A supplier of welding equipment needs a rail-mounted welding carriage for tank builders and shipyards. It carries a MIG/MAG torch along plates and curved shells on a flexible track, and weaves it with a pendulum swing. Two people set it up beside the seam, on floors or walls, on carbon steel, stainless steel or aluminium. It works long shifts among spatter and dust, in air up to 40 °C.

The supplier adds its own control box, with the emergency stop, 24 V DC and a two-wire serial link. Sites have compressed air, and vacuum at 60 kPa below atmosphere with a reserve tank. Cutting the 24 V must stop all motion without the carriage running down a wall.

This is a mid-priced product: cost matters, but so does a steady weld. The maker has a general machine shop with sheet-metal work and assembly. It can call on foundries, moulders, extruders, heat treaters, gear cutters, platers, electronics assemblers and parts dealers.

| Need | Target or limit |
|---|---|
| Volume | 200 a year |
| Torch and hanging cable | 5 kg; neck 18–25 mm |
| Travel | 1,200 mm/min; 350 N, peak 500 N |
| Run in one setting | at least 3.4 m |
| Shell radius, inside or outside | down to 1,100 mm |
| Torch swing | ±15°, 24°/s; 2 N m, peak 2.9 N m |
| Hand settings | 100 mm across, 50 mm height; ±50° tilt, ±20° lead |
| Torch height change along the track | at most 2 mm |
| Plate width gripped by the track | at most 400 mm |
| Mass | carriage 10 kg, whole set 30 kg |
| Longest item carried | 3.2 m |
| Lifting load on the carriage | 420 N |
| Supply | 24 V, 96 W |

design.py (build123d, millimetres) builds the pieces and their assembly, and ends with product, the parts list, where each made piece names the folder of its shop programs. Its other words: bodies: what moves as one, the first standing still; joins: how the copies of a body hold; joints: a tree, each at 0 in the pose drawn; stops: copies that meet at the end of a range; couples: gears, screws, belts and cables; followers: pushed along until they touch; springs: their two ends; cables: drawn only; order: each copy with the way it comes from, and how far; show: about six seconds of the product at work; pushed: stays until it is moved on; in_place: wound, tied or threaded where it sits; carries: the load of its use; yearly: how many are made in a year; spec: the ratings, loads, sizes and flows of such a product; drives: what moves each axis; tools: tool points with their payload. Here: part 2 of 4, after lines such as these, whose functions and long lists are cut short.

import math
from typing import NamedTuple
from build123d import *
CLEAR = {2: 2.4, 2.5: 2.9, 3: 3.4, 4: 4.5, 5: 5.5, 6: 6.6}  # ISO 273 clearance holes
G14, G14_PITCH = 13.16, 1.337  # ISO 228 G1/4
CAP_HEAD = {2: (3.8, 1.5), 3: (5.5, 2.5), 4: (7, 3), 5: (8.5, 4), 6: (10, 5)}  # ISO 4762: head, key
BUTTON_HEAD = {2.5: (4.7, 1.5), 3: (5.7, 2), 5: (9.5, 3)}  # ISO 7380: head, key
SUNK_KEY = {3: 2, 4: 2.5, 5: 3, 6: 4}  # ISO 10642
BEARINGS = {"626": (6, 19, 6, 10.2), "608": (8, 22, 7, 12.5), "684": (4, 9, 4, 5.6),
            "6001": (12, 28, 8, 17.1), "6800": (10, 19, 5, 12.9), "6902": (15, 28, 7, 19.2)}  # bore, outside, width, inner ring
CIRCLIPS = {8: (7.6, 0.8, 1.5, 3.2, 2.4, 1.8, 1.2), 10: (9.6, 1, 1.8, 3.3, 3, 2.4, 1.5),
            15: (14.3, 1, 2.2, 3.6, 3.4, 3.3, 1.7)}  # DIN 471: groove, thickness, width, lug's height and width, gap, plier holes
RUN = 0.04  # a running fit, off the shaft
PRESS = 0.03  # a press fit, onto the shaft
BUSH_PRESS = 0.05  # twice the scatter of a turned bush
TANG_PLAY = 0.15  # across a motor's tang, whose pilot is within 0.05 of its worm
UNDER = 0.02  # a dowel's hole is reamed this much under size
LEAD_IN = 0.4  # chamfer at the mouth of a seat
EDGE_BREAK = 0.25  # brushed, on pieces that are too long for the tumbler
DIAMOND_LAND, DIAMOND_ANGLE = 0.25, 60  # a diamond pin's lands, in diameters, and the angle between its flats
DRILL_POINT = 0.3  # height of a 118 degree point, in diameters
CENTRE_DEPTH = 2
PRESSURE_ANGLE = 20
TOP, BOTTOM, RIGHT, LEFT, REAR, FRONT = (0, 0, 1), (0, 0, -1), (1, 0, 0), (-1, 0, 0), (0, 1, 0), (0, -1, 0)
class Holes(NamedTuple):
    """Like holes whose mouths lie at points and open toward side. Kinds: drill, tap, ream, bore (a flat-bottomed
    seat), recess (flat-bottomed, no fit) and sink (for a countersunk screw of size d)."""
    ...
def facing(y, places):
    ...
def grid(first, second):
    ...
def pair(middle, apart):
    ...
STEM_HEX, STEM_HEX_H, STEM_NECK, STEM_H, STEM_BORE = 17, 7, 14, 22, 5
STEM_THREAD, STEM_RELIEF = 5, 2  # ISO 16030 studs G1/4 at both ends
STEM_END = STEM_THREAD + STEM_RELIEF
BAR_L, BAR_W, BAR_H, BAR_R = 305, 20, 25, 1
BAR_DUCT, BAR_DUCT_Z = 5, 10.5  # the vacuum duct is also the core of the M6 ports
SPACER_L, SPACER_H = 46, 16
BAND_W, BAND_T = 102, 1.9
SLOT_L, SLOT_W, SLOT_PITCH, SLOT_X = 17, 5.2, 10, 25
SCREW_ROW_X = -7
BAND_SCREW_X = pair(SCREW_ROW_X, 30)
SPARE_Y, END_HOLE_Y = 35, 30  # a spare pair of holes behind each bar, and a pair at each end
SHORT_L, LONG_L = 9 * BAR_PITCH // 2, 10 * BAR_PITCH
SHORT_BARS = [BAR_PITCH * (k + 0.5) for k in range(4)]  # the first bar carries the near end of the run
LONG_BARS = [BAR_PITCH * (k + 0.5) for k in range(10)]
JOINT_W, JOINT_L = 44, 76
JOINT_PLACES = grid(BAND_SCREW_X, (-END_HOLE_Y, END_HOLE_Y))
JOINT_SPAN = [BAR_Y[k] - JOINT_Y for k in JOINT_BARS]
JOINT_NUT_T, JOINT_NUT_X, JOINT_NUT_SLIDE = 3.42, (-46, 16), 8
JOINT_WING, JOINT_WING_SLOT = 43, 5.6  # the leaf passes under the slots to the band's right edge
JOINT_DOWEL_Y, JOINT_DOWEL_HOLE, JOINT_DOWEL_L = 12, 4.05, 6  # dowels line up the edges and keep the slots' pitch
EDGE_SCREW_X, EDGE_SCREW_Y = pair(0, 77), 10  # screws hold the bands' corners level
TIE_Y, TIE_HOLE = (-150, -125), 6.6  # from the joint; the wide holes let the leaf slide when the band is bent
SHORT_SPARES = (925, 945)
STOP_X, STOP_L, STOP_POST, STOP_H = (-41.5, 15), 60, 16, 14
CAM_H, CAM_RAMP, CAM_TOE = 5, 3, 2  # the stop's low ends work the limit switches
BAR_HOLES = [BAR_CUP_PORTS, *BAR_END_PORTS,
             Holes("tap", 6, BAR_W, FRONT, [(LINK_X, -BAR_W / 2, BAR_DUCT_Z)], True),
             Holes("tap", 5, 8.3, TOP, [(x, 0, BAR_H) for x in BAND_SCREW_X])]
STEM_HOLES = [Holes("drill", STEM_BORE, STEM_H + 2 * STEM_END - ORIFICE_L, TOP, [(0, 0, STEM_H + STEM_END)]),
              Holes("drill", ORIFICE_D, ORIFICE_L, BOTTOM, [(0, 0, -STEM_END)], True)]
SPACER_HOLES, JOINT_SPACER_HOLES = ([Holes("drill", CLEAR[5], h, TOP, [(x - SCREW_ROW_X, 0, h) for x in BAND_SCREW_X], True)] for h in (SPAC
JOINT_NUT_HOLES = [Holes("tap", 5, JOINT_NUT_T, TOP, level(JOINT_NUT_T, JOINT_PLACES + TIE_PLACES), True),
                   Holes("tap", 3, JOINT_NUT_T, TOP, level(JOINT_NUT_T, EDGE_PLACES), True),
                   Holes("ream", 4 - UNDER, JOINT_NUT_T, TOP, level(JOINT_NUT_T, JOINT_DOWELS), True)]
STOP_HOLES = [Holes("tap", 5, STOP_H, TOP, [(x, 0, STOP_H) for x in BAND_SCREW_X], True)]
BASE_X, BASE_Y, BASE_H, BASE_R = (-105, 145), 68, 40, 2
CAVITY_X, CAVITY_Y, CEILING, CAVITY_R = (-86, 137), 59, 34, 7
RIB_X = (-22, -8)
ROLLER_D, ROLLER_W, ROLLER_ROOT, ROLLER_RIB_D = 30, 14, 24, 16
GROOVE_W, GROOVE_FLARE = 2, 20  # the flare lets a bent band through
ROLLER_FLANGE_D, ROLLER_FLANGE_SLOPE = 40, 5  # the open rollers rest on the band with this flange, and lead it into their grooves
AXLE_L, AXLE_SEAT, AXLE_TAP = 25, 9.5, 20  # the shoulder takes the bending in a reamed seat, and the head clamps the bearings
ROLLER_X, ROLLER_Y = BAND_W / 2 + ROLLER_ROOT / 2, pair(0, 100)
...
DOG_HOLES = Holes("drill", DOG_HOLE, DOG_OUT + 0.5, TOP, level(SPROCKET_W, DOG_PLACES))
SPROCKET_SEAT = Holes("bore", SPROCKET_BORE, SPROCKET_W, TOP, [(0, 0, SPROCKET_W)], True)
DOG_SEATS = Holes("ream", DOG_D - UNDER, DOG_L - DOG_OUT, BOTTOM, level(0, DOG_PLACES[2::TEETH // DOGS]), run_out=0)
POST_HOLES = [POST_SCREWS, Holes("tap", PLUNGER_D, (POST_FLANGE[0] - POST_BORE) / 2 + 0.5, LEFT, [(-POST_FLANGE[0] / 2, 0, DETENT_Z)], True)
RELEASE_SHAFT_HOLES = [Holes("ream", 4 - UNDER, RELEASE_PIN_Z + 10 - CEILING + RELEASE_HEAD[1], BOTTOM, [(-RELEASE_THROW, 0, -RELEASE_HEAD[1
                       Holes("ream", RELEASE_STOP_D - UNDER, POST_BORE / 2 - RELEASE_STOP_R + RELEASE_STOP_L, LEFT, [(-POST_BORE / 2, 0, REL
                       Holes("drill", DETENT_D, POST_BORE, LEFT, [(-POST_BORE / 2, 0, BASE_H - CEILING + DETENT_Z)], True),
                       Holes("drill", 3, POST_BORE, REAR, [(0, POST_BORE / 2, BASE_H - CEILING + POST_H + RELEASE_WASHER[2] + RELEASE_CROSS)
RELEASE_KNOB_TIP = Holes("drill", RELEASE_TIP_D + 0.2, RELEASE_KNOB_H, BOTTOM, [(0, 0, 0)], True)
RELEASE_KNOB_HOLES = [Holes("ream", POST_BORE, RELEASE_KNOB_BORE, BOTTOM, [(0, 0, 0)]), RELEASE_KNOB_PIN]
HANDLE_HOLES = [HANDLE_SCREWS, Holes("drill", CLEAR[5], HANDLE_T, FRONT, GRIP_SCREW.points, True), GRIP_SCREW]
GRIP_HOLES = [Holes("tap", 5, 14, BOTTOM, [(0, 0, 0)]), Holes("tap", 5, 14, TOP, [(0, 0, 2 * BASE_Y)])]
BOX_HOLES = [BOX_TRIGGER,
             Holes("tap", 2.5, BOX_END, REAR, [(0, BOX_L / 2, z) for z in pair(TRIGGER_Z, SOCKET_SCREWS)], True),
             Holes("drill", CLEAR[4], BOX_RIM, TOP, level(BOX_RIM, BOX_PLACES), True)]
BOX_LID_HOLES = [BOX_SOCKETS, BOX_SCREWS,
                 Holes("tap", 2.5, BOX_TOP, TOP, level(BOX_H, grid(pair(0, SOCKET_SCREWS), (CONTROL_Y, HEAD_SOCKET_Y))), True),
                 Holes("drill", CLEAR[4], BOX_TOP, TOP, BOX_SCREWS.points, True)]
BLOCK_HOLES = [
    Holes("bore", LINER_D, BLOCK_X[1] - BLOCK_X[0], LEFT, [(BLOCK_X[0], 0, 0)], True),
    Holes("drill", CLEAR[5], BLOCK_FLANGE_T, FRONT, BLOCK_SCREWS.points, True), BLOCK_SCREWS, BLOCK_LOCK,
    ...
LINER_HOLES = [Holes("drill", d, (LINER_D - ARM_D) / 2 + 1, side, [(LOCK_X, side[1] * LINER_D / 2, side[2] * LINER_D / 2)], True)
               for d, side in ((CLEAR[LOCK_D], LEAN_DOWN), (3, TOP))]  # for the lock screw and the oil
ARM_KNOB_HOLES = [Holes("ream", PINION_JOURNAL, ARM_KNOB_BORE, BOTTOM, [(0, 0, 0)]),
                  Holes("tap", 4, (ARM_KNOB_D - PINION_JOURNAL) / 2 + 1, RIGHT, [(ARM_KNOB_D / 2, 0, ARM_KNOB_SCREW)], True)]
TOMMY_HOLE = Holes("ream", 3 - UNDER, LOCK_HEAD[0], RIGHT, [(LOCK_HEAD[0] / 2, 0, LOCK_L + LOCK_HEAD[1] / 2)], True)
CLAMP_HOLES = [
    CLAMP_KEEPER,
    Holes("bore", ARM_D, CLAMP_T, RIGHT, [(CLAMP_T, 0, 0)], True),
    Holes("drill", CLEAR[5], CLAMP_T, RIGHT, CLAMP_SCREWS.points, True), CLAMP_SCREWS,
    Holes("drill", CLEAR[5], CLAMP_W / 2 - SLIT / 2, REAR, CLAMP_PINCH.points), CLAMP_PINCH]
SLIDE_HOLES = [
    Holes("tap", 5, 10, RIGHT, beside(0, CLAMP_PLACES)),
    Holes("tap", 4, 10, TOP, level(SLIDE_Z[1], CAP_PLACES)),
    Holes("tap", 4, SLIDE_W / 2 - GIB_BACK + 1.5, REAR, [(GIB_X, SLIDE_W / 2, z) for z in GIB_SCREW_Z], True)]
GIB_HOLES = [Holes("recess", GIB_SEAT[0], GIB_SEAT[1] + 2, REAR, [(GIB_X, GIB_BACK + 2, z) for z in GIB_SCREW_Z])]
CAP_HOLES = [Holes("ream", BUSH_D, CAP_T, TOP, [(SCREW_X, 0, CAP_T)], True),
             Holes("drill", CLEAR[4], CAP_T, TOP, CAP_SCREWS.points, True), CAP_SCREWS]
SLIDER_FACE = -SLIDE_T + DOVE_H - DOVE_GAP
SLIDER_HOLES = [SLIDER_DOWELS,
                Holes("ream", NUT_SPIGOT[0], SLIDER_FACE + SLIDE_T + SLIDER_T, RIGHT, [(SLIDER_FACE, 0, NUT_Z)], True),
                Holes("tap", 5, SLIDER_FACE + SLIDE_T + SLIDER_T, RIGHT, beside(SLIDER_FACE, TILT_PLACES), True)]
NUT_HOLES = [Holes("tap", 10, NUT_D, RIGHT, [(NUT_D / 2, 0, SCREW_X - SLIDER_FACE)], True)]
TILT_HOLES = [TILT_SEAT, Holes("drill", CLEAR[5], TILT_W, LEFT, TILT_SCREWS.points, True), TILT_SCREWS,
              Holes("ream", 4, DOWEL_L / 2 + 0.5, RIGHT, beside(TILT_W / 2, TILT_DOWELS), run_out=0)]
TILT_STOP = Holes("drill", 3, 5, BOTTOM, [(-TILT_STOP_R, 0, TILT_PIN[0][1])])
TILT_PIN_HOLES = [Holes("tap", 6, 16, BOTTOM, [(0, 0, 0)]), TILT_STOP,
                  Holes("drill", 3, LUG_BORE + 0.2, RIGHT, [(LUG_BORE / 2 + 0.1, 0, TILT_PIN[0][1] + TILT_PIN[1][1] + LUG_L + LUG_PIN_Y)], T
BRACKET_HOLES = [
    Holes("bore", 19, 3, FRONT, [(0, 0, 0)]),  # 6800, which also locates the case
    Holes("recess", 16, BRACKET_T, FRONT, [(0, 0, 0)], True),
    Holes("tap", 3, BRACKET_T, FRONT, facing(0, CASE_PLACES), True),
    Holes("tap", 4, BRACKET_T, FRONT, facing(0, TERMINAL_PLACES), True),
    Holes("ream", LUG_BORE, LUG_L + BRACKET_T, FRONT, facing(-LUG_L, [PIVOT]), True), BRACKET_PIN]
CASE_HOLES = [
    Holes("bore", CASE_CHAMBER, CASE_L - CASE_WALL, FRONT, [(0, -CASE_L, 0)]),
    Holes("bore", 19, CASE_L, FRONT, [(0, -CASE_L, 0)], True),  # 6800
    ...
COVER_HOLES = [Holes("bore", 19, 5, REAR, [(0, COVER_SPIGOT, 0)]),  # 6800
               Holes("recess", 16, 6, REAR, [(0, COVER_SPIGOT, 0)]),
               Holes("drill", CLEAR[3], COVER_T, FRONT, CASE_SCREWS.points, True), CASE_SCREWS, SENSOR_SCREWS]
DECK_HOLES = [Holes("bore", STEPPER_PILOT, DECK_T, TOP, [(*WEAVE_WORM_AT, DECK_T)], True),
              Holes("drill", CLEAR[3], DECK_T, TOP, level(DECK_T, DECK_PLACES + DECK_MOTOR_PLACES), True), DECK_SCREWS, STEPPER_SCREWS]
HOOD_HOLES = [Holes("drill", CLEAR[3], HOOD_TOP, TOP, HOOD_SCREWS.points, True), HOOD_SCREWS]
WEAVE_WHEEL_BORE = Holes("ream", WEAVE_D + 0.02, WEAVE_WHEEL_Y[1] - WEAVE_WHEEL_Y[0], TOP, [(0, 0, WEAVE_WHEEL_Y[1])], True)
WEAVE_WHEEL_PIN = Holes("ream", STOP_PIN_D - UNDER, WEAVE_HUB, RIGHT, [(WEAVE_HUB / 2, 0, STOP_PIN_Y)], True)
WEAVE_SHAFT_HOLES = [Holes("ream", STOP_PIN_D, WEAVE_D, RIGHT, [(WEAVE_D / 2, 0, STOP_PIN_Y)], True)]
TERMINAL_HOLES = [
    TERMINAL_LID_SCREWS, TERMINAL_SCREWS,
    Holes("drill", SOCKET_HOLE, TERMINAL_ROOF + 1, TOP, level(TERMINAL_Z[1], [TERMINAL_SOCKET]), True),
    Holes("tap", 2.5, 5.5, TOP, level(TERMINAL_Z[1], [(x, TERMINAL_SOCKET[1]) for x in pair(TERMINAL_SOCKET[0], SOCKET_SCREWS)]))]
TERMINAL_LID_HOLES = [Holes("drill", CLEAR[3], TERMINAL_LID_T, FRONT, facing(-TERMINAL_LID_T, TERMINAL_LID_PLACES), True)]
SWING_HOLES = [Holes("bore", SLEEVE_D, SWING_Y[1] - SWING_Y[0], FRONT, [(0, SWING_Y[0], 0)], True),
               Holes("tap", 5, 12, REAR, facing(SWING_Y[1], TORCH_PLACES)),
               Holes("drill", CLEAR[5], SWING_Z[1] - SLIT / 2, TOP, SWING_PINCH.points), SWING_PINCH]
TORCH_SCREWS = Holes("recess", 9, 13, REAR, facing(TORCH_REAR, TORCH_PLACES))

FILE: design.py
THUMB_HOLE = Holes("tap", 6, THUMB_FACE - TORCH_BORE / 2 + 1, THUMB_WAY, [(TORCH_X + THUMB_FACE * THUMB_WAY[0], TORCH_Y + THUMB_FACE * THUMB_WAY[1], TORCH_PLACES[0][1])], True)
TORCH_HOLES = [Holes("drill", CLEAR[5], TORCH_REAR - SWING_Y[1], FRONT, facing(SWING_Y[1], TORCH_PLACES), True), TORCH_SCREWS, THUMB_HOLE]

# ---------------------------------------------------------------- Sketches and features that several pieces share

UP, DOWN = (Align.CENTER, Align.CENTER, Align.MIN), (Align.CENTER, Align.CENTER, Align.MAX)


def seat(point, side, x_dir=None):
    """The place of a part whose z axis points toward side."""
    return Location(Plane(point, x_dir=x_dir or (REAR if abs(side[0]) > 0.9 else (side[1], -side[0], 0) if side[0] else RIGHT), z_dir=side))


def across(y):
    """A plane for sketches in x and z, which faces the front."""
    return Plane.XZ.offset(-y)


def outline(*corners):
    """A polygon; a corner with a third number is rounded to that radius."""
    with BuildSketch(mode=Mode.PRIVATE) as shape:
        Polygon(*[corner[:2] for corner in corners], align=None)
        for x, y, r in (corner for corner in corners if len(corner) == 3 and corner[2]):
            fillet(shape.vertices().sort_by_distance((x, y, 0))[0], r)
    face = shape.face()
    return face if face.normal_at().Z > 0 else -face


def span(xs, ys, r=0):
    return outline((xs[0], ys[0], r), (xs[1], ys[0], r), (xs[1], ys[1], r), (xs[0], ys[1], r))


def stepped(steps, z=0, bore=0, edge=0.5):
    """Half section of a turned piece from its steps (diameter, length), with each shoulder's edge chamfered."""
    radii, corners = [0, *(d / 2 for d, _ in steps), 0], []
    for (d, length), before, after in zip(steps, radii, radii[2:]):
        low, high = (min(edge, 0.4 * (d / 2 - r), 0.4 * length) if d / 2 - r > 0.35 else 0 for r in (before, after))
        corners += [(d / 2 - low, z), (d / 2, z + low)] if low else [(d / 2, z)]
        z += length
        corners += [(d / 2, z - high), (d / 2 - high, z)] if high else [(d / 2, z)]
    start, lead = corners[0][1], min(LEAD_IN, 0.3 * (min(radii[1], radii[-2]) - bore / 2))
    inside = [(bore / 2 + lead, z), (bore / 2, z - lead), (bore / 2, start + lead), (bore / 2 + lead, start)] if bore else [(0, z), (0, start)]
    return Plane.XZ * outline(*corners, *inside)


def half(*corners):
    """Half section of a turned piece from its corners (radius, z)."""
    return Plane.XZ * outline(*corners)


def cut_holes(table):
    """Cuts a hole table into the part that is being built. Threads are plain, at their major diameter."""
    for holes in table:
        r, deep = holes.d / 2, -holes.depth
        if holes.kind == "sink":
            corners = [(holes.mouth / 2, 0), (r, r - holes.mouth / 2), (0, r - holes.mouth / 2)]
        else:
            corners = [(holes.mouth / 2, 0), (r, -holes.lead_in)] if holes.kind in ("ream", "bore") and holes.lead_in else [(r, 0)]
            corners += [(r, deep)]
            if holes.through or holes.kind in ("bore", "recess"):
                corners += [(0, deep)]
            elif holes.kind == "drill":
                corners += [(0, deep - DRILL_POINT * holes.d)]
            else:
                d, depth = holes.pilot
                corners += [(d / 2, deep), *[(d / 2, -depth)] * (depth > holes.depth), (0, -depth - DRILL_POINT * d)]
        tool = Solid.revolve(half((0, 0), *corners), 360, Axis.Z)
        with Locations(*[seat(point, holes.side) for point in holes.points]):
            add(tool, mode=Mode.SUBTRACT)


def polar(r, angle):
    return r * math.cos(angle), r * math.sin(angle)


def involute_flank(module, teeth, shift):
    """Points of a flank from root to tip: their radius, and their angle from the middle of the tooth."""
    pitch_r, angle = module * teeth / 2, math.radians(PRESSURE_ANGLE)
    root_r, tip_r = pitch_r + (shift - 1.25) * module, pitch_r + (shift + 1) * module
    at_base = (math.pi / 2 + 2 * shift * math.tan(angle)) / teeth + math.tan(angle) - angle
    radii = [root_r + (tip_r - root_r) * k / 6 for k in range(7)]
    turns = [math.acos(min(pitch_r * math.cos(angle) / r, 1)) for r in radii]
    return [(r, at_base - math.tan(turn) + turn) for r, turn in zip(radii, turns)]


def involute_gear(module, teeth, shift):
    """Section of a spur gear, with a tooth on +x."""
    points, step = involute_flank(module, teeth, shift), math.tau / teeth
    (root_r, root_angle), (tip_r, _) = points[0], points[-1]
    with BuildSketch(mode=Mode.PRIVATE) as gear:
        with BuildLine():
            for middle in (k * step for k in range(teeth)):
                rise, fall = ([polar(r, middle + side * angle) for r, angle in points] for side in (-1, 1))
                Spline(rise)
                ThreePointArc(rise[-1], polar(tip_r, middle), fall[-1])
                Spline(fall[::-1])
                ThreePointArc(fall[0], polar(root_r, middle + step / 2), polar(root_r, middle + step - root_angle))
        make_face()
    return gear.face()


def wheel_gap(gear, z):
    """A worm wheel's gap at a height z from its middle, as the hob leaves it: the worm's thread, rolled on the pitch circle."""
    worm_r, slope, rise = gear.worm_d / 2, math.tan(math.radians(PRESSURE_ANGLE)), gear.lead / math.tau
    root, tip = math.sqrt((worm_r + 1.25 * gear.module) ** 2 - z**2), worm_r - 1.6 * gear.module

    def rolled(x, side):
        r = math.hypot(x, z)
        thread_at = side * (gear.lead / 4 + gear.backlash / 2 - (r - worm_r) * slope) + rise * math.atan2(z, x)
        contact = (x - worm_r) / (side * slope * x / r + rise * z / r**2) if x < root else 0
        return Vector(gear.centres - x, contact, z).rotate(Axis.Z, math.degrees(2 * (thread_at - contact) / gear.wheel_d))

    left, right = ([rolled(root + (tip - root) * k / 6, side) for k in range(7)] for side in (-1, 1))
    with BuildLine(mode=Mode.PRIVATE) as gap:
        Spline(left)
        Line(left[-1], right[-1])
        Spline(right[::-1])
        Line(right[0], left[0])
    return gap.wire()


def wheel_teeth(gear, middle):
    """The throated rim of a worm wheel, with a tooth on +x."""
    cutter = Solid.make_loft([wheel_gap(gear, (gear.face / 2 + 0.1) * k / 3) for k in range(-3, 4)])
    with BuildPart(mode=Mode.PRIVATE) as rim:
        with BuildSketch(Plane.XZ):
            Rectangle(gear.wheel_d / 2 + 1.5 * gear.module, gear.face, align=(Align.MIN, Align.CENTER))
            with Locations((gear.centres, 0)):
                Circle(gear.worm_d / 2 - gear.module, mode=Mode.SUBTRACT)
        revolve(axis=Axis.Z)
        with PolarLocations(0, gear.teeth, 180 / gear.teeth):
            add(cutter, mode=Mode.SUBTRACT)
    return Pos(0, 0, middle) * rim.part


def channel(ends):
    """The floor of an open channel for a lead, between two places in x and z."""
    with BuildSketch(mode=Mode.PRIVATE) as floor:
        SlotCenterPoint([sum(both) / 2 for both in zip(*ends)], ends[0], WAY_W)
    return across(WAY_FLOOR) * floor.face()


def cut_worm_groove(gear, ends, phase):
    """Cuts a worm's groove between two heights; it crosses +x at the height phase."""
    depth, root = gear.groove
    r0, r1 = gear.worm_d / 2 + gear.module - depth, gear.worm_d / 2 + gear.module + 0.2
    mouth = root / 2 + (r1 - r0) * math.tan(math.radians(PRESSURE_ANGLE))
    section = half((r0, -root / 2), (r1, -mouth), (r1, mouth), (r0, root / 2))
    turn = Solid.sweep(section, Wire(Edge.make_helix(gear.lead, gear.lead, gear.worm_d / 2)), is_frenet=True)
    for k in range(math.floor((ends[0] - mouth - phase) / gear.lead), math.ceil((ends[1] + mouth - phase) / gear.lead)):
        add(Pos(0, 0, phase + k * gear.lead) * turn, mode=Mode.SUBTRACT)


# ---------------------------------------------------------------- Track

def band_holes(length, bars, spares=(), ties=()):
    """The places of a band's round holes, by their diameter. Both ends can be joined."""
    def ends(y):
        return y, length - y

    return {CLEAR[5]: grid(BAND_SCREW_X, sorted([*ends(END_HOLE_Y), *bars, *(y + SPARE_Y for y in bars), *spares])),
            CLEAR[3]: grid(EDGE_SCREW_X, ends(EDGE_SCREW_Y)), JOINT_DOWEL_HOLE: grid([SCREW_ROW_X], ends(JOINT_DOWEL_Y)),
            TIE_HOLE: grid(BAND_SCREW_X, [length + y for y in ties])}


SHORT_HOLES, LONG_HOLES = band_holes(SHORT_L, SHORT_BARS, SHORT_SPARES, TIE_Y), band_holes(LONG_L, LONG_BARS)


def band(length, round_holes):
    with BuildSketch() as slot:
        SlotOverall(SLOT_L, SLOT_W)
    slots = [Pos(SLOT_X, y) * slot.wire() for y in range(SLOT_PITCH // 2, length, SLOT_PITCH)]
    holes = [Pos(x, y) * Wire.make_circle(d / 2) for d, places in round_holes.items() for x, y in places]
    with BuildPart() as strip:
        extrude(Face(span(pair(0, BAND_W), (0, length)).outer_wire(), slots + holes), BAND_T, dir=TOP)
        chamfer([edge for face in strip.faces().filter_by(Plane.XY) for edge in face.outer_wire().edges()], EDGE_BREAK)
    return strip.part


def make_short_band():
    return band(SHORT_L, SHORT_HOLES)


def make_long_band():
    return band(LONG_L, LONG_HOLES)


def make_joint_plate():
    with BuildPart() as plate:
        with BuildSketch():
            with Locations((SCREW_ROW_X, 0)):
                RectangleRounded(JOINT_W, JOINT_L, 4)
            with Locations(*JOINT_PLACES):
                Circle(CLEAR[5] / 2, mode=Mode.SUBTRACT)
        extrude(amount=BAND_T)
    return plate.part


def joint_leaf():
    (x0, x1), (y0, y1), wing = JOINT_NUT_X, (JOINT_SPAN[0] - BAR_W / 2, JOINT_SPAN[1] + BAR_W / 2), JOINT_WING / 2
    with BuildSketch(mode=Mode.PRIVATE) as leaf:
        add(outline((x0, y0, 4), (x1, y0, 4), (x1, -wing, 2), (-x0, -wing, 4), (-x0, wing, 4), (x1, wing, 2), (x1, y1, 4), (x0, y1, 4)))
        with Locations((SLOT_X, 0)), GridLocations(0, SLOT_PITCH, 1, JOINT_WING // SLOT_PITCH):
            SlotOverall(SLOT_L, JOINT_WING_SLOT, mode=Mode.SUBTRACT)
        with Locations(*grid(BAND_SCREW_X, JOINT_SPAN)):
            SlotOverall(JOINT_NUT_SLIDE, CLEAR[5], rotation=90, mode=Mode.SUBTRACT)
    return leaf.face()


def make_joint_nut_plate():
    with BuildPart() as plate:
        extrude(joint_leaf(), JOINT_NUT_T, dir=TOP)
        chamfer([edge for face in plate.faces().filter_by(Plane.XY) for edge in face.edges()], EDGE_BREAK)
        cut_holes(JOINT_NUT_HOLES)
    return plate.part


def make_crossbar():
    with BuildPart() as bar:
        with BuildSketch(Plane.YZ):
            Rectangle(BAR_W, BAR_H, align=(Align.CENTER, Align.MIN))
            with Locations((0, BAR_DUCT_Z)):
                Circle(BAR_DUCT / 2, mode=Mode.SUBTRACT)
        extrude(amount=BAR_L / 2, both=True)
        fillet(bar.edges().filter_by(Axis.X).filter_by(lambda e: abs(e.center().Y) > BAR_DUCT), BAR_R)
        chamfer([edge for end in bar.faces().filter_by(Plane.YZ) for edge in end.outer_wire().edges()], EDGE_BREAK)
        cut_holes(BAR_HOLES)
    return bar.part


def make_spacer():
    with BuildPart() as spacer:
        Box(SPACER_L, BAR_W, SPACER_H, align=UP)
        cut_holes(SPACER_HOLES)
    return spacer.part


def make_joint_spacer():
    with BuildPart() as spacer:
        Box(SPACER_L, BAR_W, SPACER_H - JOINT_NUT_T, align=UP)
        cut_holes(JOINT_SPACER_HOLES)
    return spacer.part


CUP_STEM = [(G14, STEM_THREAD), (11.2, STEM_RELIEF), (20, STEM_HEX_H), (STEM_NECK, STEM_H - 2 * STEM_HEX_H),
            (20, STEM_HEX_H), (11.2, STEM_RELIEF), (G14, STEM_THREAD)]


def stem_section():
    return stepped(CUP_STEM, -STEM_END, edge=0.8)


def make_cup_stem():
    with BuildPart() as stem:
        revolve(stem_section(), Axis.Z)
        with BuildSketch():
            RegularPolygon(STEM_HEX / 2, 6, major_radius=False)
        extrude(amount=2 * STEM_H, both=True, mode=Mode.INTERSECT)
        cut_holes(STEM_HOLES)
    return stem.part


def make_end_stop():
    side = [(STOP_L / 2, 0), (STOP_L / 2, CAM_TOE), (STOP_L / 2 - CAM_RAMP, CAM_H), (STOP_POST / 2, CAM_H), (STOP_POST / 2, STOP_H)]
    with BuildPart() as stop:
        with BuildSketch(Plane.YZ.offset(STOP_X[0])):
            add(outline(*side, *[(-y, z) for y, z in side[::-1]]))
        extrude(amount=STOP_X[1] - STOP_X[0])
        cut_holes(STOP_HOLES)
    return stop.part


# ---------------------------------------------------------------- Base and guidance

def make_base():
    boss, r = pair(ROLLER_X, BOSS_W), CAVITY_R
    wall = [(RIB_X[1], CAVITY_Y, r), (boss[0], CAVITY_Y, r), (boss[0], BOSS_Y, 5), (boss[1], BOSS_Y, 5), (boss[1], CAVITY_Y, r), (CAVITY_X[1], CAVITY_Y, r)]
    with BuildPart() as base:
        with BuildSketch():
            add(span(BASE_X, (-BASE_Y, BASE_Y), BASE_R))
        extrude(amount=BASE_H)
        with BuildSketch():  # rooms for the roller frame and for the drive
            add(span((CAVITY_X[0], RIB_X[0]), (-CAVITY_Y, CAVITY_Y), r))
            add(outline(*wall, *[(x, -y, radius) for x, y, radius in wall[::-1]]))
        extrude(amount=CEILING, mode=Mode.SUBTRACT)
        cut_holes(BASE_HOLES)
    return base.part


def make_roller_frame():
    with BuildPart() as frame:
        with BuildSketch():
            add(outline((FRAME_X[0], -FRAME_Y, FRAME_R), (FRAME_X[1], -FRAME_Y, 1), (FRAME_X[1], FRAME_Y, 1), (FRAME_X[0], FRAME_Y, FRAME_R)))
        extrude(amount=FRAME_H)
        cut_holes(FRAME_HOLES)
    return frame.part


GROOVE_MOUTH = GROOVE_W + (ROLLER_D - ROLLER_ROOT) * math.tan(math.radians(GROOVE_FLARE))
ROLLER_GROOVE = [(ROLLER_D / 2, (ROLLER_W - GROOVE_MOUTH) / 2), (ROLLER_ROOT / 2, (ROLLER_W - GROOVE_W) / 2),
                 (ROLLER_ROOT / 2, (ROLLER_W + GROOVE_W) / 2), (ROLLER_D / 2, (ROLLER_W + GROOVE_MOUTH) / 2)]


def make_roller():
    r, rim = ROLLER_D / 2, ROLLER_FLANGE_D / 2
    lip = ROLLER_GROOVE[-1][1] + (rim - r) * math.tan(math.radians(ROLLER_FLANGE_SLOPE))
    with BuildPart() as roller:
        revolve(half((0, 0), (r - 0.5, 0), (r, 0.5), *ROLLER_GROOVE, (rim, lip), (rim, ROLLER_W - 0.5), (rim - 0.5, ROLLER_W), (0, ROLLER_W)), Axis.Z)
        cut_holes(ROLLER_HOLES)
    return roller.part


def make_thrust_pin():
    with BuildPart() as pin:
        revolve(stepped(THRUST_PIN, edge=0.3), Axis.Z)
    return pin.part


def make_knob_stop():
    with BuildPart() as stop:
        revolve(stepped([KNOB_STOP]), Axis.Z)
        cut_holes(KNOB_STOP_HOLES)
    return stop.part


# ---------------------------------------------------------------- Travel drive

def make_gear_housing():
    (x0, x1), (y0, y1) = HOUSING_X, HOUSING_Y
    with BuildPart() as housing:
        with BuildSketch(Plane.XY.offset(HOUSING_BOTTOM)):
            add(outline((NOSE_X, -NOSE_Y, 2), (x0 - 6, -NOSE_Y, 10), (x0, y0, 2), (x1, y0, 1), (x1, y1, 2), (x0, y1, 2), (x0, NOSE_Y, 10), (NOSE_X, NOSE_Y, 2)))
        extrude(amount=CEILING - HOUSING_BOTTOM)
        cut_holes(HOUSING_HOLES)
    return housing.part


def make_gear_lid():
    with BuildPart() as lid:
        with BuildSketch():
            RectangleRounded(LID_W, LID_W, 4)
        extrude(amount=-LID_T)
        Cylinder((CHAMBER_D - RUN) / 2, LID_SPIGOT, align=UP)
        chamfer(lid.edges().sort_by(Axis.Z)[-1], LEAD_IN)
        cut_holes(LID_HOLES)
    return lid.part


def make_travel_worm():
    with BuildPart() as worm:
        revolve(stepped(TRAVEL_WORM, WORM_FOOT), Axis.Z)
        cut_worm_groove(TRAVEL_GEAR, WORM_THREAD, SHAFT_Z)
        with Locations((0, 0, WORM_END)):  # slot for the motor's tang
            Box(20, WORM_TANG[0] + TANG_PLAY, WORM_TANG[1] + 0.5, align=DOWN, mode=Mode.SUBTRACT)
    return worm.part


def make_drive_shaft():
    with BuildPart() as shaft:
        revolve(stepped(DRIVE_SHAFT, DRIVE_SHAFT_X), Axis.Z)
        with BuildSketch(Plane.YZ.offset(SHAFT_D / 2 - KEY_DEPTH)):
            for middle, length in KEYS:
                with Locations((0, middle)):
                    SlotOverall(length, KEY_W, rotation=90)
        extrude(amount=KEY_W, mode=Mode.SUBTRACT)
    return shaft.part


def make_sprocket():
    with BuildSketch() as tooth:  # each flank is one arc
        with Locations((FLANK_AT, FLANK_R - TOOTH_W / 2)):
            Circle(FLANK_R)
        with Locations((FLANK_AT, TOOTH_W / 2 - FLANK_R)):
            Circle(FLANK_R, mode=Mode.INTERSECT)
        Circle(SPROCKET_D / 2, mode=Mode.INTERSECT)
    with BuildPart() as sprocket:
        with BuildSketch() as wheel:
            Circle(SPROCKET_ROOT / 2)
            with PolarLocations(0, TEETH):
                add(tooth.sketch)
            fillet(wheel.vertices().filter_by(lambda corner: math.hypot(corner.X, corner.Y) < FLANK_AT - 2), ROOT_FILLET)
        extrude(amount=SPROCKET_W)
        with Locations(*DOG_HOLES.points):
            Cone(0, DOG_SINK / 2, DOG_SINK / 2, align=DOWN, mode=Mode.SUBTRACT)
        cut_holes([SPROCKET_SEAT, DOG_HOLES])
    return sprocket.part


def make_clutch_collar():
    with BuildPart() as collar:
        revolve(stepped(COLLAR, 0, SHAFT_D), Axis.Z)
        with Locations((KEY_TOP / 2, 0, 0)):
            Box(KEY_TOP, KEY_W + RUN, 40, mode=Mode.SUBTRACT)
        cut_holes([DOG_SEATS])
    return collar.part


def make_motor_plate():
    with BuildPart() as plate:
        with BuildSketch():
            add(span(pair(MOTOR_X, PLATE_W), PLATE_Y, 2))
        extrude(amount=PLATE_T)
        with Locations((MOTOR_X, WORM_Y)):
            Cylinder((WORM_NECK_D - RUN) / 2, PLATE_SPIGOT, align=DOWN)
        cut_holes(PLATE_HOLES)
    return plate.part


POST = [(POST_SPIGOT[0] - RUN, POST_SPIGOT[1]), POST_FLANGE, (POST_D, POST_H - POST_FLANGE[1])]


def make_release_post():
    with BuildPart() as post:
        revolve(stepped(POST, -POST_SPIGOT[1], POST_BORE), Axis.Z)
        with Locations((0, RELEASE_STOP_D / 2, -POST_STEP)):  # the stop pin swings through this half
            Box(POST_D, POST_D, POST_SPIGOT[1], align=(Align.CENTER, Align.MAX, Align.MAX), mode=Mode.SUBTRACT)
        cut_holes(POST_HOLES)
    return post.part


def make_release_shaft():
    with BuildPart() as shaft:
        revolve(stepped(RELEASE_SHAFT, -RELEASE_HEAD[1]), Axis.Z)
        cut_holes(RELEASE_SHAFT_HOLES)
    return shaft.part


def make_release_knob():
    with BuildPart() as knob:
        revolve(stepped([(POST_D, RELEASE_KNOB_H - RELEASE_CAP[1]), RELEASE_CAP], edge=0.6), Axis.Z)
        cut_holes([*RELEASE_KNOB_HOLES, RELEASE_KNOB_TIP])
    return knob.part


# ---------------------------------------------------------------- Handle and junction box

def make_handle_post():
    (z0, z1), w = HANDLE_Z, HANDLE_W / 2
    with BuildPart() as post:
        with BuildSketch(across(0)):
            add(outline((-w, z0, 2), (w, z0, 2), (w, z1 - HANDLE_CLIP), (w - HANDLE_CLIP, z1), (HANDLE_CLIP - w, z1), (-w, z1 - HANDLE_CLIP)))
        extrude(amount=HANDLE_T)
        cut_holes(HANDLE_HOLES)
    return post.part


def make_grip():
    with BuildPart() as grip:
        revolve(stepped([(GRIP_D, 2 * BASE_Y)]), Axis.Z)
        cut_holes(GRIP_HOLES)
    return grip.part

def make_junction_box():
    wide, neck, long, short = BOX_W / 2 - BOX_WALL, BOX_W / 2 - BOX_BOSS[0], BOX_L / 2 - BOX_END, BOX_L / 2 - BOX_BOSS[1]
    corner = [(wide, short, BOX_INNER_R), (neck, short, 0.9), (neck, long, BOX_INNER_R)]
    side = [(x, -y, r) for x, y, r in corner[::-1]] + corner
    with BuildPart() as box:
        with BuildSketch():
            RectangleRounded(BOX_W, BOX_L, BOX_R)
            add(outline(*side, *[(-x, -y, r) for x, y, r in side]), mode=Mode.SUBTRACT)
        extrude(amount=BOX_RIM)
        with Locations((BOX_W / 2, GROMMET[0], GROMMET[1] - GROMMET_W / 2)):
            Box(3 * BOX_WALL, GROMMET_W, BOX_H, align=UP, mode=Mode.SUBTRACT)
        cut_holes(BOX_HOLES)
    return box.part


def make_box_lid():
    with BuildPart() as lid:
        with BuildSketch(Plane.XY.offset(BOX_RIM)):
            RectangleRounded(BOX_W, BOX_L, BOX_R)
        extrude(amount=BOX_TOP)
        cut_holes(BOX_LID_HOLES)
    return lid.part


def make_drive_board():
    with BuildPart() as board:
        with BuildSketch():
            Rectangle(BOARD_W, BOARD_L)
            with Locations(*BOARD_PLACES):
                Circle(BOARD_HOLE / 2, mode=Mode.SUBTRACT)
        extrude(amount=BOARD_T)
    return board.part


# ---------------------------------------------------------------- Cross slide

def make_arm_block():
    r, back, face = BLOCK_R, BLOCK_BACK, BLOCK_BACK - BLOCK_FLANGE_T
    flat = r * math.tan(math.radians(KNOB_LEAN / 2))
    nose = [(-flat, -r), (-r, -flat), (-r, flat)]
    with BuildPart() as block:
        with BuildSketch(Plane.YZ.offset(BLOCK_X[0])):  # the guide round the arm
            add(outline((back, -r), *nose, (-flat, r), (back, r)))
        extrude(amount=BLOCK_X[1] - BLOCK_X[0])
        with BuildSketch(Plane.YZ.offset(BLOCK_FLANGE_X)):  # the flange on the base's front
            add(outline((back, BLOCK_FOOT), (face, BLOCK_FOOT), (face, -r, 7), (-flat, -r), (-flat, 0), (back, 0)))
        extrude(amount=BLOCK_X[1] - BLOCK_FLANGE_X)
        with BuildSketch(Plane.YZ.offset(BLOCK_TOWER_X)):  # the tower over the pinion
            add(outline(nose[-1], (BLOCK_TOP - r - flat, BLOCK_TOP), (back - BLOCK_CLIP, BLOCK_TOP), (back, BLOCK_TOP - BLOCK_CLIP), (back, flat)))
        extrude(amount=BLOCK_X[1] - BLOCK_TOWER_X)
        cut_holes(BLOCK_HOLES)
        with Locations((GUIDE_X, 0, 0)):  # keyway for the guide key
            Box(BLOCK_X[1] - BLOCK_X[0], GUIDE_W, GUIDE_SEAT, align=DOWN, mode=Mode.SUBTRACT)
    return block.part


def liner_section():
    return stepped([(LINER_D - RUN, BLOCK_X[1] - BLOCK_X[0])], BLOCK_X[0], ARM_D, 0.4)


def liner_slot():
    """The slot that keeps the guide key in its place, as a face inside the bore."""
    with BuildSketch(mode=Mode.PRIVATE) as slot:
        SlotOverall(GUIDE_KEY[0] + GUIDE_W - GUIDE_KEY[1], GUIDE_W)
    return Pos(GUIDE_X, 0, 1 - ARM_D / 2) * slot.face()


def make_arm_liner():
    with BuildPart() as liner:
        revolve(Rot(0, 90, 0) * liner_section(), Axis.X)
        extrude(liner_slot(), LINER_D, dir=BOTTOM, mode=Mode.SUBTRACT)
        with Locations(seat((PINION_X, LINER_WINDOW * LEAN_UP[1], LINER_WINDOW * LEAN_UP[2]), LEAN_UP)):  # the pinion reaches the rack here
            Box(LINER_WINDOW_W, LINER_D, LINER_D, align=UP, mode=Mode.SUBTRACT)
        cut_holes(LINER_HOLES)
    return liner.part


def make_guide_key():
    with BuildPart() as key:
        with BuildSketch():
            SlotOverall(*GUIDE_KEY[:2])
        extrude(amount=-GUIDE_KEY[2])
    return key.part


def make_cross_arm():
    """It lies along x, with the rack's teeth toward +z."""
    m, pitch, slope = RACK_MODULE, math.pi * RACK_MODULE, math.tan(math.radians(PRESSURE_ANGLE))
    root, top, gap = RACK_PITCH_R - 1.25 * m, ARM_D / 2 + 1, pitch / 4 + RACK_BACKLASH / 2
    low, high = gap - 1.25 * m * slope, gap + (top - RACK_PITCH_R) * slope
    with BuildPart() as arm:
        with Locations(seat((ARM_X[0], 0, 0), RIGHT)):
            Cylinder((ARM_D - RUN) / 2, ARM_X[1] - ARM_X[0], align=UP)
        chamfer(arm.edges().filter_by(GeomType.CIRCLE), 1)
        with BuildSketch(Plane.XZ):
            with Locations(*[(PINION_X + k * pitch, 0) for k in RACK_GAPS]):
                add(outline((-low, root), (low, root), (high, top), (-high, top)))
            add(span((PINION_X + RACK_GAPS[0] * pitch, ARM_X[1] + 1), (RACK_PITCH_R + m, top)))
        extrude(amount=ARM_D / 2, both=True, mode=Mode.SUBTRACT)
        with BuildSketch(Plane.XY.rotated((KNOB_LEAN, 0, 0)).offset(GUIDE_DEPTH - ARM_D / 2)):  # the keyway's ends are the slide's stops
            with Locations((GUIDE_X - sum(ARM_TRAVEL) / 2, 0)):
                SlotOverall(ARM_TRAVEL[1] - ARM_TRAVEL[0] + GUIDE_KEY[0] + GUIDE_W - GUIDE_KEY[1], GUIDE_W)
        extrude(amount=-GUIDE_DEPTH, mode=Mode.SUBTRACT)
        with BuildSketch(Plane.XY.rotated((KNOB_LEAN, 0, 0)).offset(-KEEPER_FLOOR)):  # this slot's ends are the lead angle's stops
            with Locations((SLIDE_X + CLAMP_T / 2, 0)):
                SlotOverall(ARM_D * math.sin(math.radians(LEAD_ANGLE) + math.asin(KEEPER_D / ARM_D)), KEEPER_D + 0.1, rotation=90)
        extrude(amount=-ARM_D / 2, mode=Mode.SUBTRACT)
    return arm.part


def make_pinion():
    start = -PINION_W / 2 - PINION[0][1]
    with BuildPart() as pinion:
        revolve(stepped([PINION[0], (PINION[2][0], PINION_W + PINION[2][1]), PINION[3]], start), Axis.Z)
        extrude(Pos(0, 0, -PINION_W / 2) * involute_gear(RACK_MODULE, PINION_TEETH, PINION_SHIFT), PINION_W, dir=TOP)
        with Locations((PINION_FLAT, 0, BLOCK_R + 2)):  # flat for the knob's set screw
            Box(5, 10, 10, align=(Align.MIN, Align.CENTER, Align.MIN), mode=Mode.SUBTRACT)
    return pinion.part


def make_pinion_bush():
    with BuildPart() as bush:
        revolve(stepped([(PINION_BORE + BUSH_PRESS, PINION_BUSH_L)], 0, PINION_JOURNAL), Axis.Z)
    return bush.part


FLUTE_R = (ARM_KNOB_D + FLUTE_D) / 2 - FLUTE_DEPTH


def arm_knob_section():
    return stepped([(ARM_KNOB_D, ARM_KNOB_H)], edge=1.5)


def make_arm_knob():
    with BuildPart() as knob:
        revolve(arm_knob_section(), Axis.Z)
        with Locations((0, 0, ARM_KNOB_H)), PolarLocations(FLUTE_R, FLUTES, 180 / FLUTES):
            Cylinder(FLUTE_D / 2, FLUTE_L, align=DOWN, mode=Mode.SUBTRACT)
        cut_holes(ARM_KNOB_HOLES)
    return knob.part


def make_lock_screw():
    with BuildPart() as screw:
        revolve(stepped([(LOCK_D, LOCK_L - 1.5), (4.4, 1.5), LOCK_HEAD], edge=0.6), Axis.Z)
        cut_holes([TOMMY_HOLE])
    return screw.part


# ---------------------------------------------------------------- Height slide

def make_arm_clamp():
    with BuildPart() as clamp:
        with BuildSketch(Plane.YZ):
            add(span(pair(0, CLAMP_W), CLAMP_Z, 1))
        extrude(amount=CLAMP_T)
        cut_holes(CLAMP_HOLES)
        Box(2 * CLAMP_T, SLIT, CLAMP_Z[1], align=UP, mode=Mode.SUBTRACT)
    return clamp.part


def flank(x):
    """Half the width of the slider's dovetail at x."""
    return DOVE_NECK / 2 + DOVE_SLOPE * (x + SLIDE_T)


def make_slide_body():
    floor, end = DOVE_H - SLIDE_T, NUT_Z + SLIDE_TRAVEL[0] - NUT_D / 2
    with BuildPart() as body:
        with BuildSketch(Plane.XY.offset(SLIDE_Z[0])):
            add(span((-SLIDE_T, 0), pair(0, SLIDE_W)))
            add(outline((-SLIDE_T, -flank(-SLIDE_T)), (floor, -flank(floor)), (floor, flank(floor) + GIB_T), (-SLIDE_T, flank(-SLIDE_T) + GIB_T)), mode=Mode.SUBTRACT)
        extrude(amount=SLIDE_Z[1] - SLIDE_Z[0])
        with BuildSketch(Plane.YZ.offset(CHANNEL_FLOOR)):  # the nut's channel, whose round end is the lower stop
            with Locations((0, SLIDE_Z[1])):
                SlotOverall(2 * (SLIDE_Z[1] - end), CHANNEL_W, rotation=90)
        extrude(amount=-SLIDE_T, mode=Mode.SUBTRACT)
        cut_holes(SLIDE_HOLES)
    return body.part


GIB_SECTION = [(x, flank(x) + t) for x, t in ((DOVE_GAP - SLIDE_T, 0), (SLIDER_FACE, 0), (SLIDER_FACE, GIB_T), (DOVE_GAP - SLIDE_T, GIB_T))]


def make_gib():
    with BuildPart() as gib:
        with BuildSketch(Plane.XY.offset(GIB_Z[0])):
            add(outline(*GIB_SECTION))
        extrude(amount=GIB_Z[1] - GIB_Z[0])
        cut_holes(GIB_HOLES)
    return gib.part


def make_slider():
    back, under = -SLIDE_T - SLIDER_T, -SLIDE_T - RUN
    side = [(back, SLIDE_W / 2), (under, SLIDE_W / 2), (under, flank(under) - RUN), (SLIDER_FACE, flank(SLIDER_FACE) - RUN)]
    with BuildPart() as slider:
        with BuildSketch(Plane.XY.offset(SLIDER_Z[0])):
            add(outline(*side, *[(x, -y) for x, y in side[::-1]]))
        extrude(amount=SLIDER_Z[1] - SLIDER_Z[0])
        cut_holes(SLIDER_HOLES)
    return slider.part


def make_slide_cap():
    with BuildPart() as cap:
        with BuildSketch():
            add(span((-SLIDE_T, 0), pair(0, SLIDE_W)))
        extrude(amount=CAP_T)
        cut_holes(CAP_HOLES)
    return cap.part


def make_lead_screw():
    with BuildPart() as screw:
        revolve(stepped(LEAD_SCREW, LEAD_SCREW_FOOT, edge=0.9), Axis.Z)
        with Locations((0, 0, LEAD_SCREW_FOOT)):  # 60 degree centre hole
            Cone(CENTRE_DEPTH * math.tan(math.radians(30)), 0, CENTRE_DEPTH, align=UP, mode=Mode.SUBTRACT)
    return screw.part


def make_lead_nut():
    with BuildPart() as nut:
        revolve(stepped([(NUT_SPIGOT[0] - RUN, NUT_SPIGOT[1]), (NUT_D, NUT_L)], -NUT_SPIGOT[1]), Axis.Z)
        cut_holes(NUT_HOLES)
    return nut.part


def stop_sector():
    """The floor of the pocket in which the tilt's stop pin swings."""
    swing = TILT_RANGE - math.degrees((TILT_STOP_SLOT - TILT_STOP.d) / 2 / TILT_STOP_R)
    with BuildSketch(mode=Mode.PRIVATE) as sector:
        with BuildLine():
            rim = CenterArc((0, 0), TILT_STOP_R, -swing, 2 * swing)
            Polyline(rim @ 1, (0, 0), rim @ 0)
        make_face()
        offset(amount=TILT_STOP_SLOT / 2)
    return Plane((0, TILT_Y[1] - TILT_STOP_OUT - 0.3, TILT_Z), x_dir=BOTTOM, z_dir=REAR) * sector.face()


def make_tilt_block():
    with BuildPart() as block:
        with BuildSketch(across(TILT_Y[1])):
            add(span(pair(0, TILT_W), (TILT_FOOT, TILT_Z)))
            with Locations((0, TILT_Z)):
                Circle(TILT_W / 2)
        extrude(amount=TILT_Y[1] - TILT_Y[0])
        cut_holes(TILT_HOLES)
        extrude(stop_sector(), TILT_W, dir=REAR, mode=Mode.SUBTRACT)
    return block.part


def make_tilt_pin():
    with BuildPart() as pin:
        revolve(stepped(TILT_PIN), Axis.Z)
        cut_holes(TILT_PIN_HOLES)
    return pin.part


# ---------------------------------------------------------------- Oscillator

def make_head_bracket():
    (x0, x1), (z0, z1) = BRACKET_X, BRACKET_Z
    with BuildPart() as bracket:
        with BuildSketch(across(BRACKET_T)):
            add(outline((x0, z0, 1), (LUG_X, z0, 1), (LUG_X, LUG_Z[0] - 10, 7), (LUG_X + 10, LUG_Z[0], 7), (x1, LUG_Z[0], 2), (x1, LUG_Z[1], 2),
                        (LUG_X, LUG_Z[1], 2), (LUG_X - 10, z1, 7), (x0, z1, 1)))
        extrude(amount=BRACKET_T)
        with BuildSketch(across(0)):  # the lug for the tilt pin
            add(span((LUG_X, x1), LUG_Z, 2))
        extrude(amount=LUG_L)
        cut_holes(BRACKET_HOLES)
    return bracket.part


def sweep_pocket():
    """The floor of the pocket whose walls are the weave's hard stops."""
    return across(SWEEP_DEPTH - CASE_L) * span(pair(0, SWEEP_W), (0, SWEEP_TOP), SWEEP_R)


def make_weave_case():
    with BuildPart() as case:
        with BuildSketch(across(0)):
            add(outline((CASE_X[0], CASE_Z[0], CASE_R), (CASE_X[1], CASE_Z[0], CASE_R), (CASE_X[1], CASE_Z[1]), (CASE_X[0], CASE_Z[1])))
        extrude(amount=CASE_L)
        extrude(sweep_pocket(), SWEEP_DEPTH, dir=FRONT, mode=Mode.SUBTRACT)
        extrude(channel(SENSOR_WAY), CASE_L, dir=FRONT, mode=Mode.SUBTRACT)
        cut_holes(CASE_HOLES)
    return case.part


def make_weave_cover():
    with BuildPart() as cover:
        with BuildSketch(across(0)):
            add(span(CASE_X, (CASE_Z[0], CASE_Z[1] + DECK_T), CASE_R))
        extrude(amount=COVER_T)
        with BuildSketch(across(0)):
            Circle(COVER_BOSS[0] / 2)
        extrude(amount=COVER_T + COVER_BOSS[1])
        with BuildSketch(across(0)):
            Circle((CASE_CHAMBER - RUN) / 2)
        extrude(amount=-COVER_SPIGOT)
        cut_holes(COVER_HOLES)
    return cover.part


def make_motor_deck():
    with BuildPart() as deck:
        with BuildSketch():
            add(span(CASE_X, (-CASE_L, 0)))
        extrude(amount=DECK_T)
        with BuildSketch(Plane.XY.shift_origin((*WEAVE_WORM_AT, 0))):
            Circle((WEAVE_NECK_D - RUN) / 2)
            Circle(DECK_SPIGOT_BORE / 2, mode=Mode.SUBTRACT)
            Rectangle(WEAVE_NECK_D, DECK_SPIGOT_W, mode=Mode.INTERSECT)
        extrude(amount=-DECK_SPIGOT)
        cut_holes(DECK_HOLES)
    return deck.part


def make_motor_hood():
    with BuildPart() as hood:
        Cylinder(HOOD_D / 2, HOOD_H, align=UP)
        chamfer(hood.edges().sort_by(Axis.Z)[-1], HOOD_EDGE)
        Cylinder(HOOD_D / 2 - HOOD_WALL, HOOD_H - HOOD_TOP, align=UP, mode=Mode.SUBTRACT)
        with Locations(Rot(0, 0, LEAD_WAY)):
            Box(HOOD_D, LEAD_SLOT, LEAD_Z + LEAD_SLOT / 2, align=(Align.MIN, Align.CENTER, Align.MIN), mode=Mode.SUBTRACT)
        cut_holes(HOOD_HOLES)
    return hood.part


def make_weave_worm():
    with BuildPart() as worm:
        revolve(stepped(WEAVE_WORM, WEAVE_WORM_FOOT, edge=0.3), Axis.Z)
        cut_worm_groove(WEAVE_GEAR, WEAVE_THREAD, 0)
        with Locations((0, 0, WEAVE_WORM_END)):  # slot for the stepper's tang
            Box(12, WEAVE_TANG[0] + TANG_PLAY, WEAVE_TANG[1] + 0.5, align=DOWN, mode=Mode.SUBTRACT)
    return worm.part


def make_weave_shaft():
    with BuildPart() as shaft:
        revolve(stepped(WEAVE_SHAFT, WEAVE_SHAFT_Y), Axis.Z)
        cut_holes(WEAVE_SHAFT_HOLES)
    return shaft.part


def make_terminal_box():
    with BuildPart() as box:
        with BuildSketch(across(0)):
            add(span(TERMINAL_X, TERMINAL_Z, 1))
        extrude(amount=TERMINAL_L)
        with BuildSketch(across(-TERMINAL_BACK)):
            add(span((TERMINAL_X[0] + TERMINAL_WALL, TERMINAL_X[1] - TERMINAL_WALL), TERMINAL_ROOM_Z, 5))
        extrude(amount=TERMINAL_L, mode=Mode.SUBTRACT)
        for ends in (STEPPER_WAY, NOTCH_WAY):
            extrude(channel(ends), TERMINAL_L, dir=FRONT, mode=Mode.SUBTRACT)
        cut_holes(TERMINAL_HOLES)
    return box.part


def make_terminal_lid():
    with BuildPart() as lid:
        with BuildSketch(across(0)):
            add(span(TERMINAL_X, TERMINAL_Z, 1))
        extrude(amount=TERMINAL_LID_T)
        cut_holes(TERMINAL_LID_HOLES)
    return lid.part


def make_insulating_sleeve():
    with BuildPart() as sleeve:
        revolve(stepped([SLEEVE_FLANGE, (SLEEVE_D, SLEEVE_L)], -SLEEVE_FLANGE[1], WEAVE_D), Axis.Z)
        Box(SLEEVE_D, SLIT, 3 * SLEEVE_L, align=(Align.MIN, Align.CENTER, Align.CENTER), mode=Mode.SUBTRACT)
    return sleeve.part


def make_swing_block():
    (x0, x1), (z0, z1), (step_x, step_z) = SWING_X, SWING_Z, SWING_STEP
    with BuildPart() as block:
        with BuildSketch(across(SWING_Y[1])):
            add(outline((x0, step_z, 2), (step_x, step_z, 7), (step_x, z0, 6), (x1, z0, 1), (x1, z1, 1), (x0, z1, 1)))
        extrude(amount=SWING_Y[1] - SWING_Y[0])
        cut_holes(SWING_HOLES)
        Box(2 * x1, 2 * SWING_Y[1], SLIT, align=(Align.MIN, Align.MIN, Align.CENTER), mode=Mode.SUBTRACT)
    return block.part


def make_torch_clamp():
    tangent = TORCH_BORE / 2 * math.sqrt(0.5)
    with BuildPart() as clamp:
        with BuildSketch(Plane.XY.offset(TORCH_Z[0])):
            add(span(pair(TORCH_X, TORCH_W), (SWING_Y[1], TORCH_REAR), 1))
            with Locations(Location((TORCH_X, TORCH_Y), THUMB_SLANT)):  # a round bore that ends in a vee, opposite the thumb screw's face
                add(span((-TORCH_W, TORCH_W), (THUMB_FACE, TORCH_W)), mode=Mode.SUBTRACT)
                Circle(TORCH_BORE / 2, mode=Mode.SUBTRACT)
                add(outline((0, 0), (-tangent, -tangent), (0, -2 * tangent, TORCH_VEE), (tangent, -tangent)), mode=Mode.SUBTRACT)
        extrude(amount=TORCH_Z[1] - TORCH_Z[0])
        cut_holes(TORCH_HOLES)
    return clamp.part


# ---------------------------------------------------------------- Bought parts

def hex_socket(z, across_flats, depth):
    prism = Solid.extrude(Face(Wire.make_polygon([Vector(across_flats / math.sqrt(3), 0, z).rotate(Axis.Z, 60 * k) for k in range(6)])), (0, 0, -depth))
    add(prism, mode=Mode.SUBTRACT)


def shank(d, length):
    tip = min(0.12 * d, 0.6)
    return (0, -length), (d / 2 - tip, -length), (d / 2, tip - length)


def make_cap_screw(d, length):
    head, key = CAP_HEAD[d]
    with BuildPart() as screw:
        revolve(half(*shank(d, length), (d / 2, 0), (head / 2, 0), (head / 2, 0.9 * d), (head / 2 - 0.08 * d, d), (0, d)), Axis.Z)
        hex_socket(d, key, 0.55 * d)
    return screw.part


def make_button_screw(d, length):
    head, key = BUTTON_HEAD[d]
    with BuildPart() as screw:
        with BuildSketch(Plane.XZ):
            with BuildLine():
                Polyline((0.38 * d, 0.55 * d), (0, 0.55 * d), *shank(d, length), (d / 2, 0), (head / 2, 0), (head / 2, 0.08 * d))
                RadiusArc((head / 2, 0.08 * d), (0.38 * d, 0.55 * d), -head / 2)
            make_face()
        revolve(axis=Axis.Z)
        hex_socket(0.55 * d, key, 0.33 * d)
    return screw.part


def make_sunk_screw(d, length):
    with BuildPart() as screw:
        revolve(half(*shank(d, length), (d / 2, -0.62 * d), (1.12 * d, 0), (0, 0)), Axis.Z)
        hex_socket(0, SUNK_KEY[d], 0.44 * d)
    return screw.part


def make_set_screw(d, length):
    with BuildPart() as screw:
        revolve(half(*shank(d, length), (d / 2, 0), (0, 0)), Axis.Z)
        hex_socket(0, d / 2, 0.39 * d)
    return screw.part


def make_shoulder_screw():
    top = AXLE_L + 4.5
    with BuildPart() as screw:
        revolve(half(*shank(5, 9.5), (2.5, -2.4), (1.93, -2.4), (1.93, 0), (2.8, 0), (3, 0.2), (3, AXLE_L), (5, AXLE_L), (5, top - 0.4), (4.6, top), (0, top)), Axis.Z)
        hex_socket(top, 3, 2.4)
    return screw.part


def make_thumb_screw():
    with BuildPart() as screw:
        revolve(stepped([(6, THUMB_L), (12, 10), (24, 5)], -THUMB_L, edge=0.6), Axis.Z)
    return screw.part


def make_thin_nut():
    with BuildPart() as nut:
        revolve(stepped([(15, JAM_NUT_H)], edge=0.8), Axis.Z)
        with BuildSketch():
            RegularPolygon(6.5, 6, major_radius=False)
            Circle(4, mode=Mode.SUBTRACT)
        extrude(amount=JAM_NUT_H, mode=Mode.INTERSECT)
    return nut.part


def make_ring(bore, outside, length):
    """A washer, shim or spacer."""
    with BuildPart() as ring:
        with BuildSketch():
            Circle(outside / 2)
            Circle(bore / 2, mode=Mode.SUBTRACT)
        extrude(amount=length)
    return ring.part


def make_frame_spring():
    outside, wire, length, _ = FRAME_SPRING
    return make_ring(outside - 2 * wire, outside, length)


def make_clutch_spring():
    outside, wire, length, _ = CLUTCH_SPRING
    return make_ring(outside - 2 * wire, outside, length)


def make_bush(bore, outside, length):
    with BuildPart() as bush:
        revolve(stepped([(outside, length)], 0, bore, 0.4), Axis.Z)
    return bush.part


def make_dowel(d, length):
    with BuildPart() as pin:
        revolve(stepped([(d, length)], edge=0.1 * d), Axis.Z)
    return pin.part


def make_pull_dowel(d, length, thread):
    """A dowel with a tapped end, by which it is drawn out."""
    with BuildPart() as pin:
        add(make_dowel(d, length))
        cut_holes([Holes("tap", thread, 1.2 * thread, TOP, [(0, 0, length)])])
    return pin.part


def make_diamond_pin(d):
    """Its round half is pressed in. The other half bears on two lands, toward y, and gives 0.04 each way along x."""
    r, land = (d - UNDER) / 2, DIAMOND_LAND * d / 2
    slope = math.tan(math.radians(DIAMOND_ANGLE / 2))
    tip = math.sqrt(r**2 - land**2) + land / slope
    with BuildPart() as pin:
        revolve(stepped([(d, DOWEL_L / 2), (2 * r, DOWEL_L / 2)], edge=0.1 * d), Axis.Z)
        with BuildSketch(Plane.XY.offset(DOWEL_L / 2)):
            Circle(d)
            add(outline((slope * tip, 0), (0, tip), (-slope * tip, 0), (0, -tip)), mode=Mode.SUBTRACT)
        extrude(amount=DOWEL_L / 2, mode=Mode.SUBTRACT)
    return pin.part


def make_sealing_cap(d, height, wall):
    """A drawn cup, with its rim at z = 0."""
    r = (d + PRESS) / 2
    with BuildPart() as cap:
        revolve(half((0, -height), (r, -height, 2 * wall), (r, 0), (r - wall, 0), (r - wall, wall - height, wall), (0, wall - height)), Axis.Z)
    return cap.part


def make_spring_pin(length):
    with BuildPart() as pin:
        revolve(stepped([(3, length)], -length, 1.8, 0.2), Axis.Z)
        Box(0.36, 3, 2 * length, align=(Align.CENTER, Align.MAX, Align.CENTER), mode=Mode.SUBTRACT)
    return pin.part


def make_key(length):
    with BuildPart() as key:
        with BuildSketch():
            SlotOverall(length, KEY_W)
        extrude(amount=KEY_W)
    return key.part


def make_circlip(shaft):
    groove, thickness, width, lug, lug_w, gap, hole = CIRCLIPS[shaft]
    r, eyes = groove / 2, pair(0, gap + lug_w)
    with BuildPart() as ring:
        with BuildSketch():
            with Locations((0, 0.2 * width)):
                Circle(r + 0.8 * width)
            with Locations(*[(x, -0.6 * r) for x in eyes]):
                Rectangle(lug_w, r + lug, align=(Align.CENTER, Align.MAX))
            Circle(r + lug, mode=Mode.INTERSECT)
            Circle(r, mode=Mode.SUBTRACT)
            Rectangle(gap, r + 2 * lug, align=(Align.CENTER, Align.MAX), mode=Mode.SUBTRACT)
            with Locations(*[(x, -math.sqrt((r + lug - hole) ** 2 - x**2)) for x in eyes]):
                Circle(hole / 2, mode=Mode.SUBTRACT)
        extrude(amount=thickness)
    return ring.part


def make_disc_spring():
    """At its fitted height, standing on its outer edge."""
    bore, outside, thickness = DISC
    with BuildPart() as disc:
        revolve(half((bore / 2, DISC_H - thickness), (outside / 2, 0), (outside / 2, thickness), (bore / 2, DISC_H)), Axis.Z)
    return disc.part


def make_clutch_pin():
    r, foot = DOG_D / 2, DOG_OUT - DOG_L
    with BuildPart() as pin:
        revolve(half((0, foot), (r - LEAD_IN, foot), (r, foot + LEAD_IN), (r, DOG_OUT - DOG_POINT), (r - DOG_POINT, DOG_OUT), (0, DOG_OUT)), Axis.Z)
    return pin.part


def make_plunger_body():
    r = PLUNGER_BALL / 2
    lip = 0.12 * r
    with BuildPart() as body:
        Cylinder(PLUNGER_D / 2, PLUNGER_L, align=DOWN)
        chamfer(body.edges().filter_by(GeomType.CIRCLE), 0.08 * PLUNGER_D)
        Cylinder(math.sqrt(r**2 - (r - PLUNGER_STROKE - lip) ** 2) + 0.02, lip, align=DOWN, mode=Mode.SUBTRACT)  # rolled in, keeps the ball
        with Locations((0, 0, -lip)):
            Cylinder(r + 0.05, 0.6 * PLUNGER_L, align=DOWN, mode=Mode.SUBTRACT)
        with Locations((0, 0, -PLUNGER_L)):  # for the screwdriver
            Box(2 * PLUNGER_D, 0.6, 0.7, align=UP, mode=Mode.SUBTRACT)
    return body.part


def make_plunger_ball():
    with BuildPart() as ball:
        with Locations((0, 0, PLUNGER_STROKE - PLUNGER_BALL / 2)):
            Sphere(PLUNGER_BALL / 2)
    return ball.part


def make_travel_wheel():
    with BuildPart() as wheel:
        revolve(stepped([(WHEEL_HUB, WHEEL_X[1] - WHEEL_X[0])], WHEEL_X[0] - MOTOR_X), Axis.Z)
        add(wheel_teeth(TRAVEL_GEAR, 0))
        cut_holes([WHEEL_BORE])
        with Locations((KEY_TOP / 2, 0, 0)):
            Box(KEY_TOP, KEY_W, 40, mode=Mode.SUBTRACT)
    return wheel.part


def make_weave_wheel():
    start, end = WEAVE_WHEEL_Y
    with BuildPart() as wheel:
        revolve(stepped([(WEAVE_SHAFT[1][0], 1), (WEAVE_HUB, end - start - 2)], start, edge=0.3), Axis.Z)
        add(wheel_teeth(WEAVE_GEAR, WEAVE_WORM_AT[1]))
        cut_holes([WEAVE_WHEEL_BORE, WEAVE_WHEEL_PIN])
    return wheel.part


def make_inner_ring(size):
    bore, _, w, land = BEARINGS[size]
    with BuildPart() as ring:
        revolve(half((bore / 2 + 0.2, 0), (land / 2, 0), (land / 2, w), (bore / 2 + 0.2, w), (bore / 2, w - 0.2), (bore / 2, 0.2)), Axis.Z)
    return ring.part
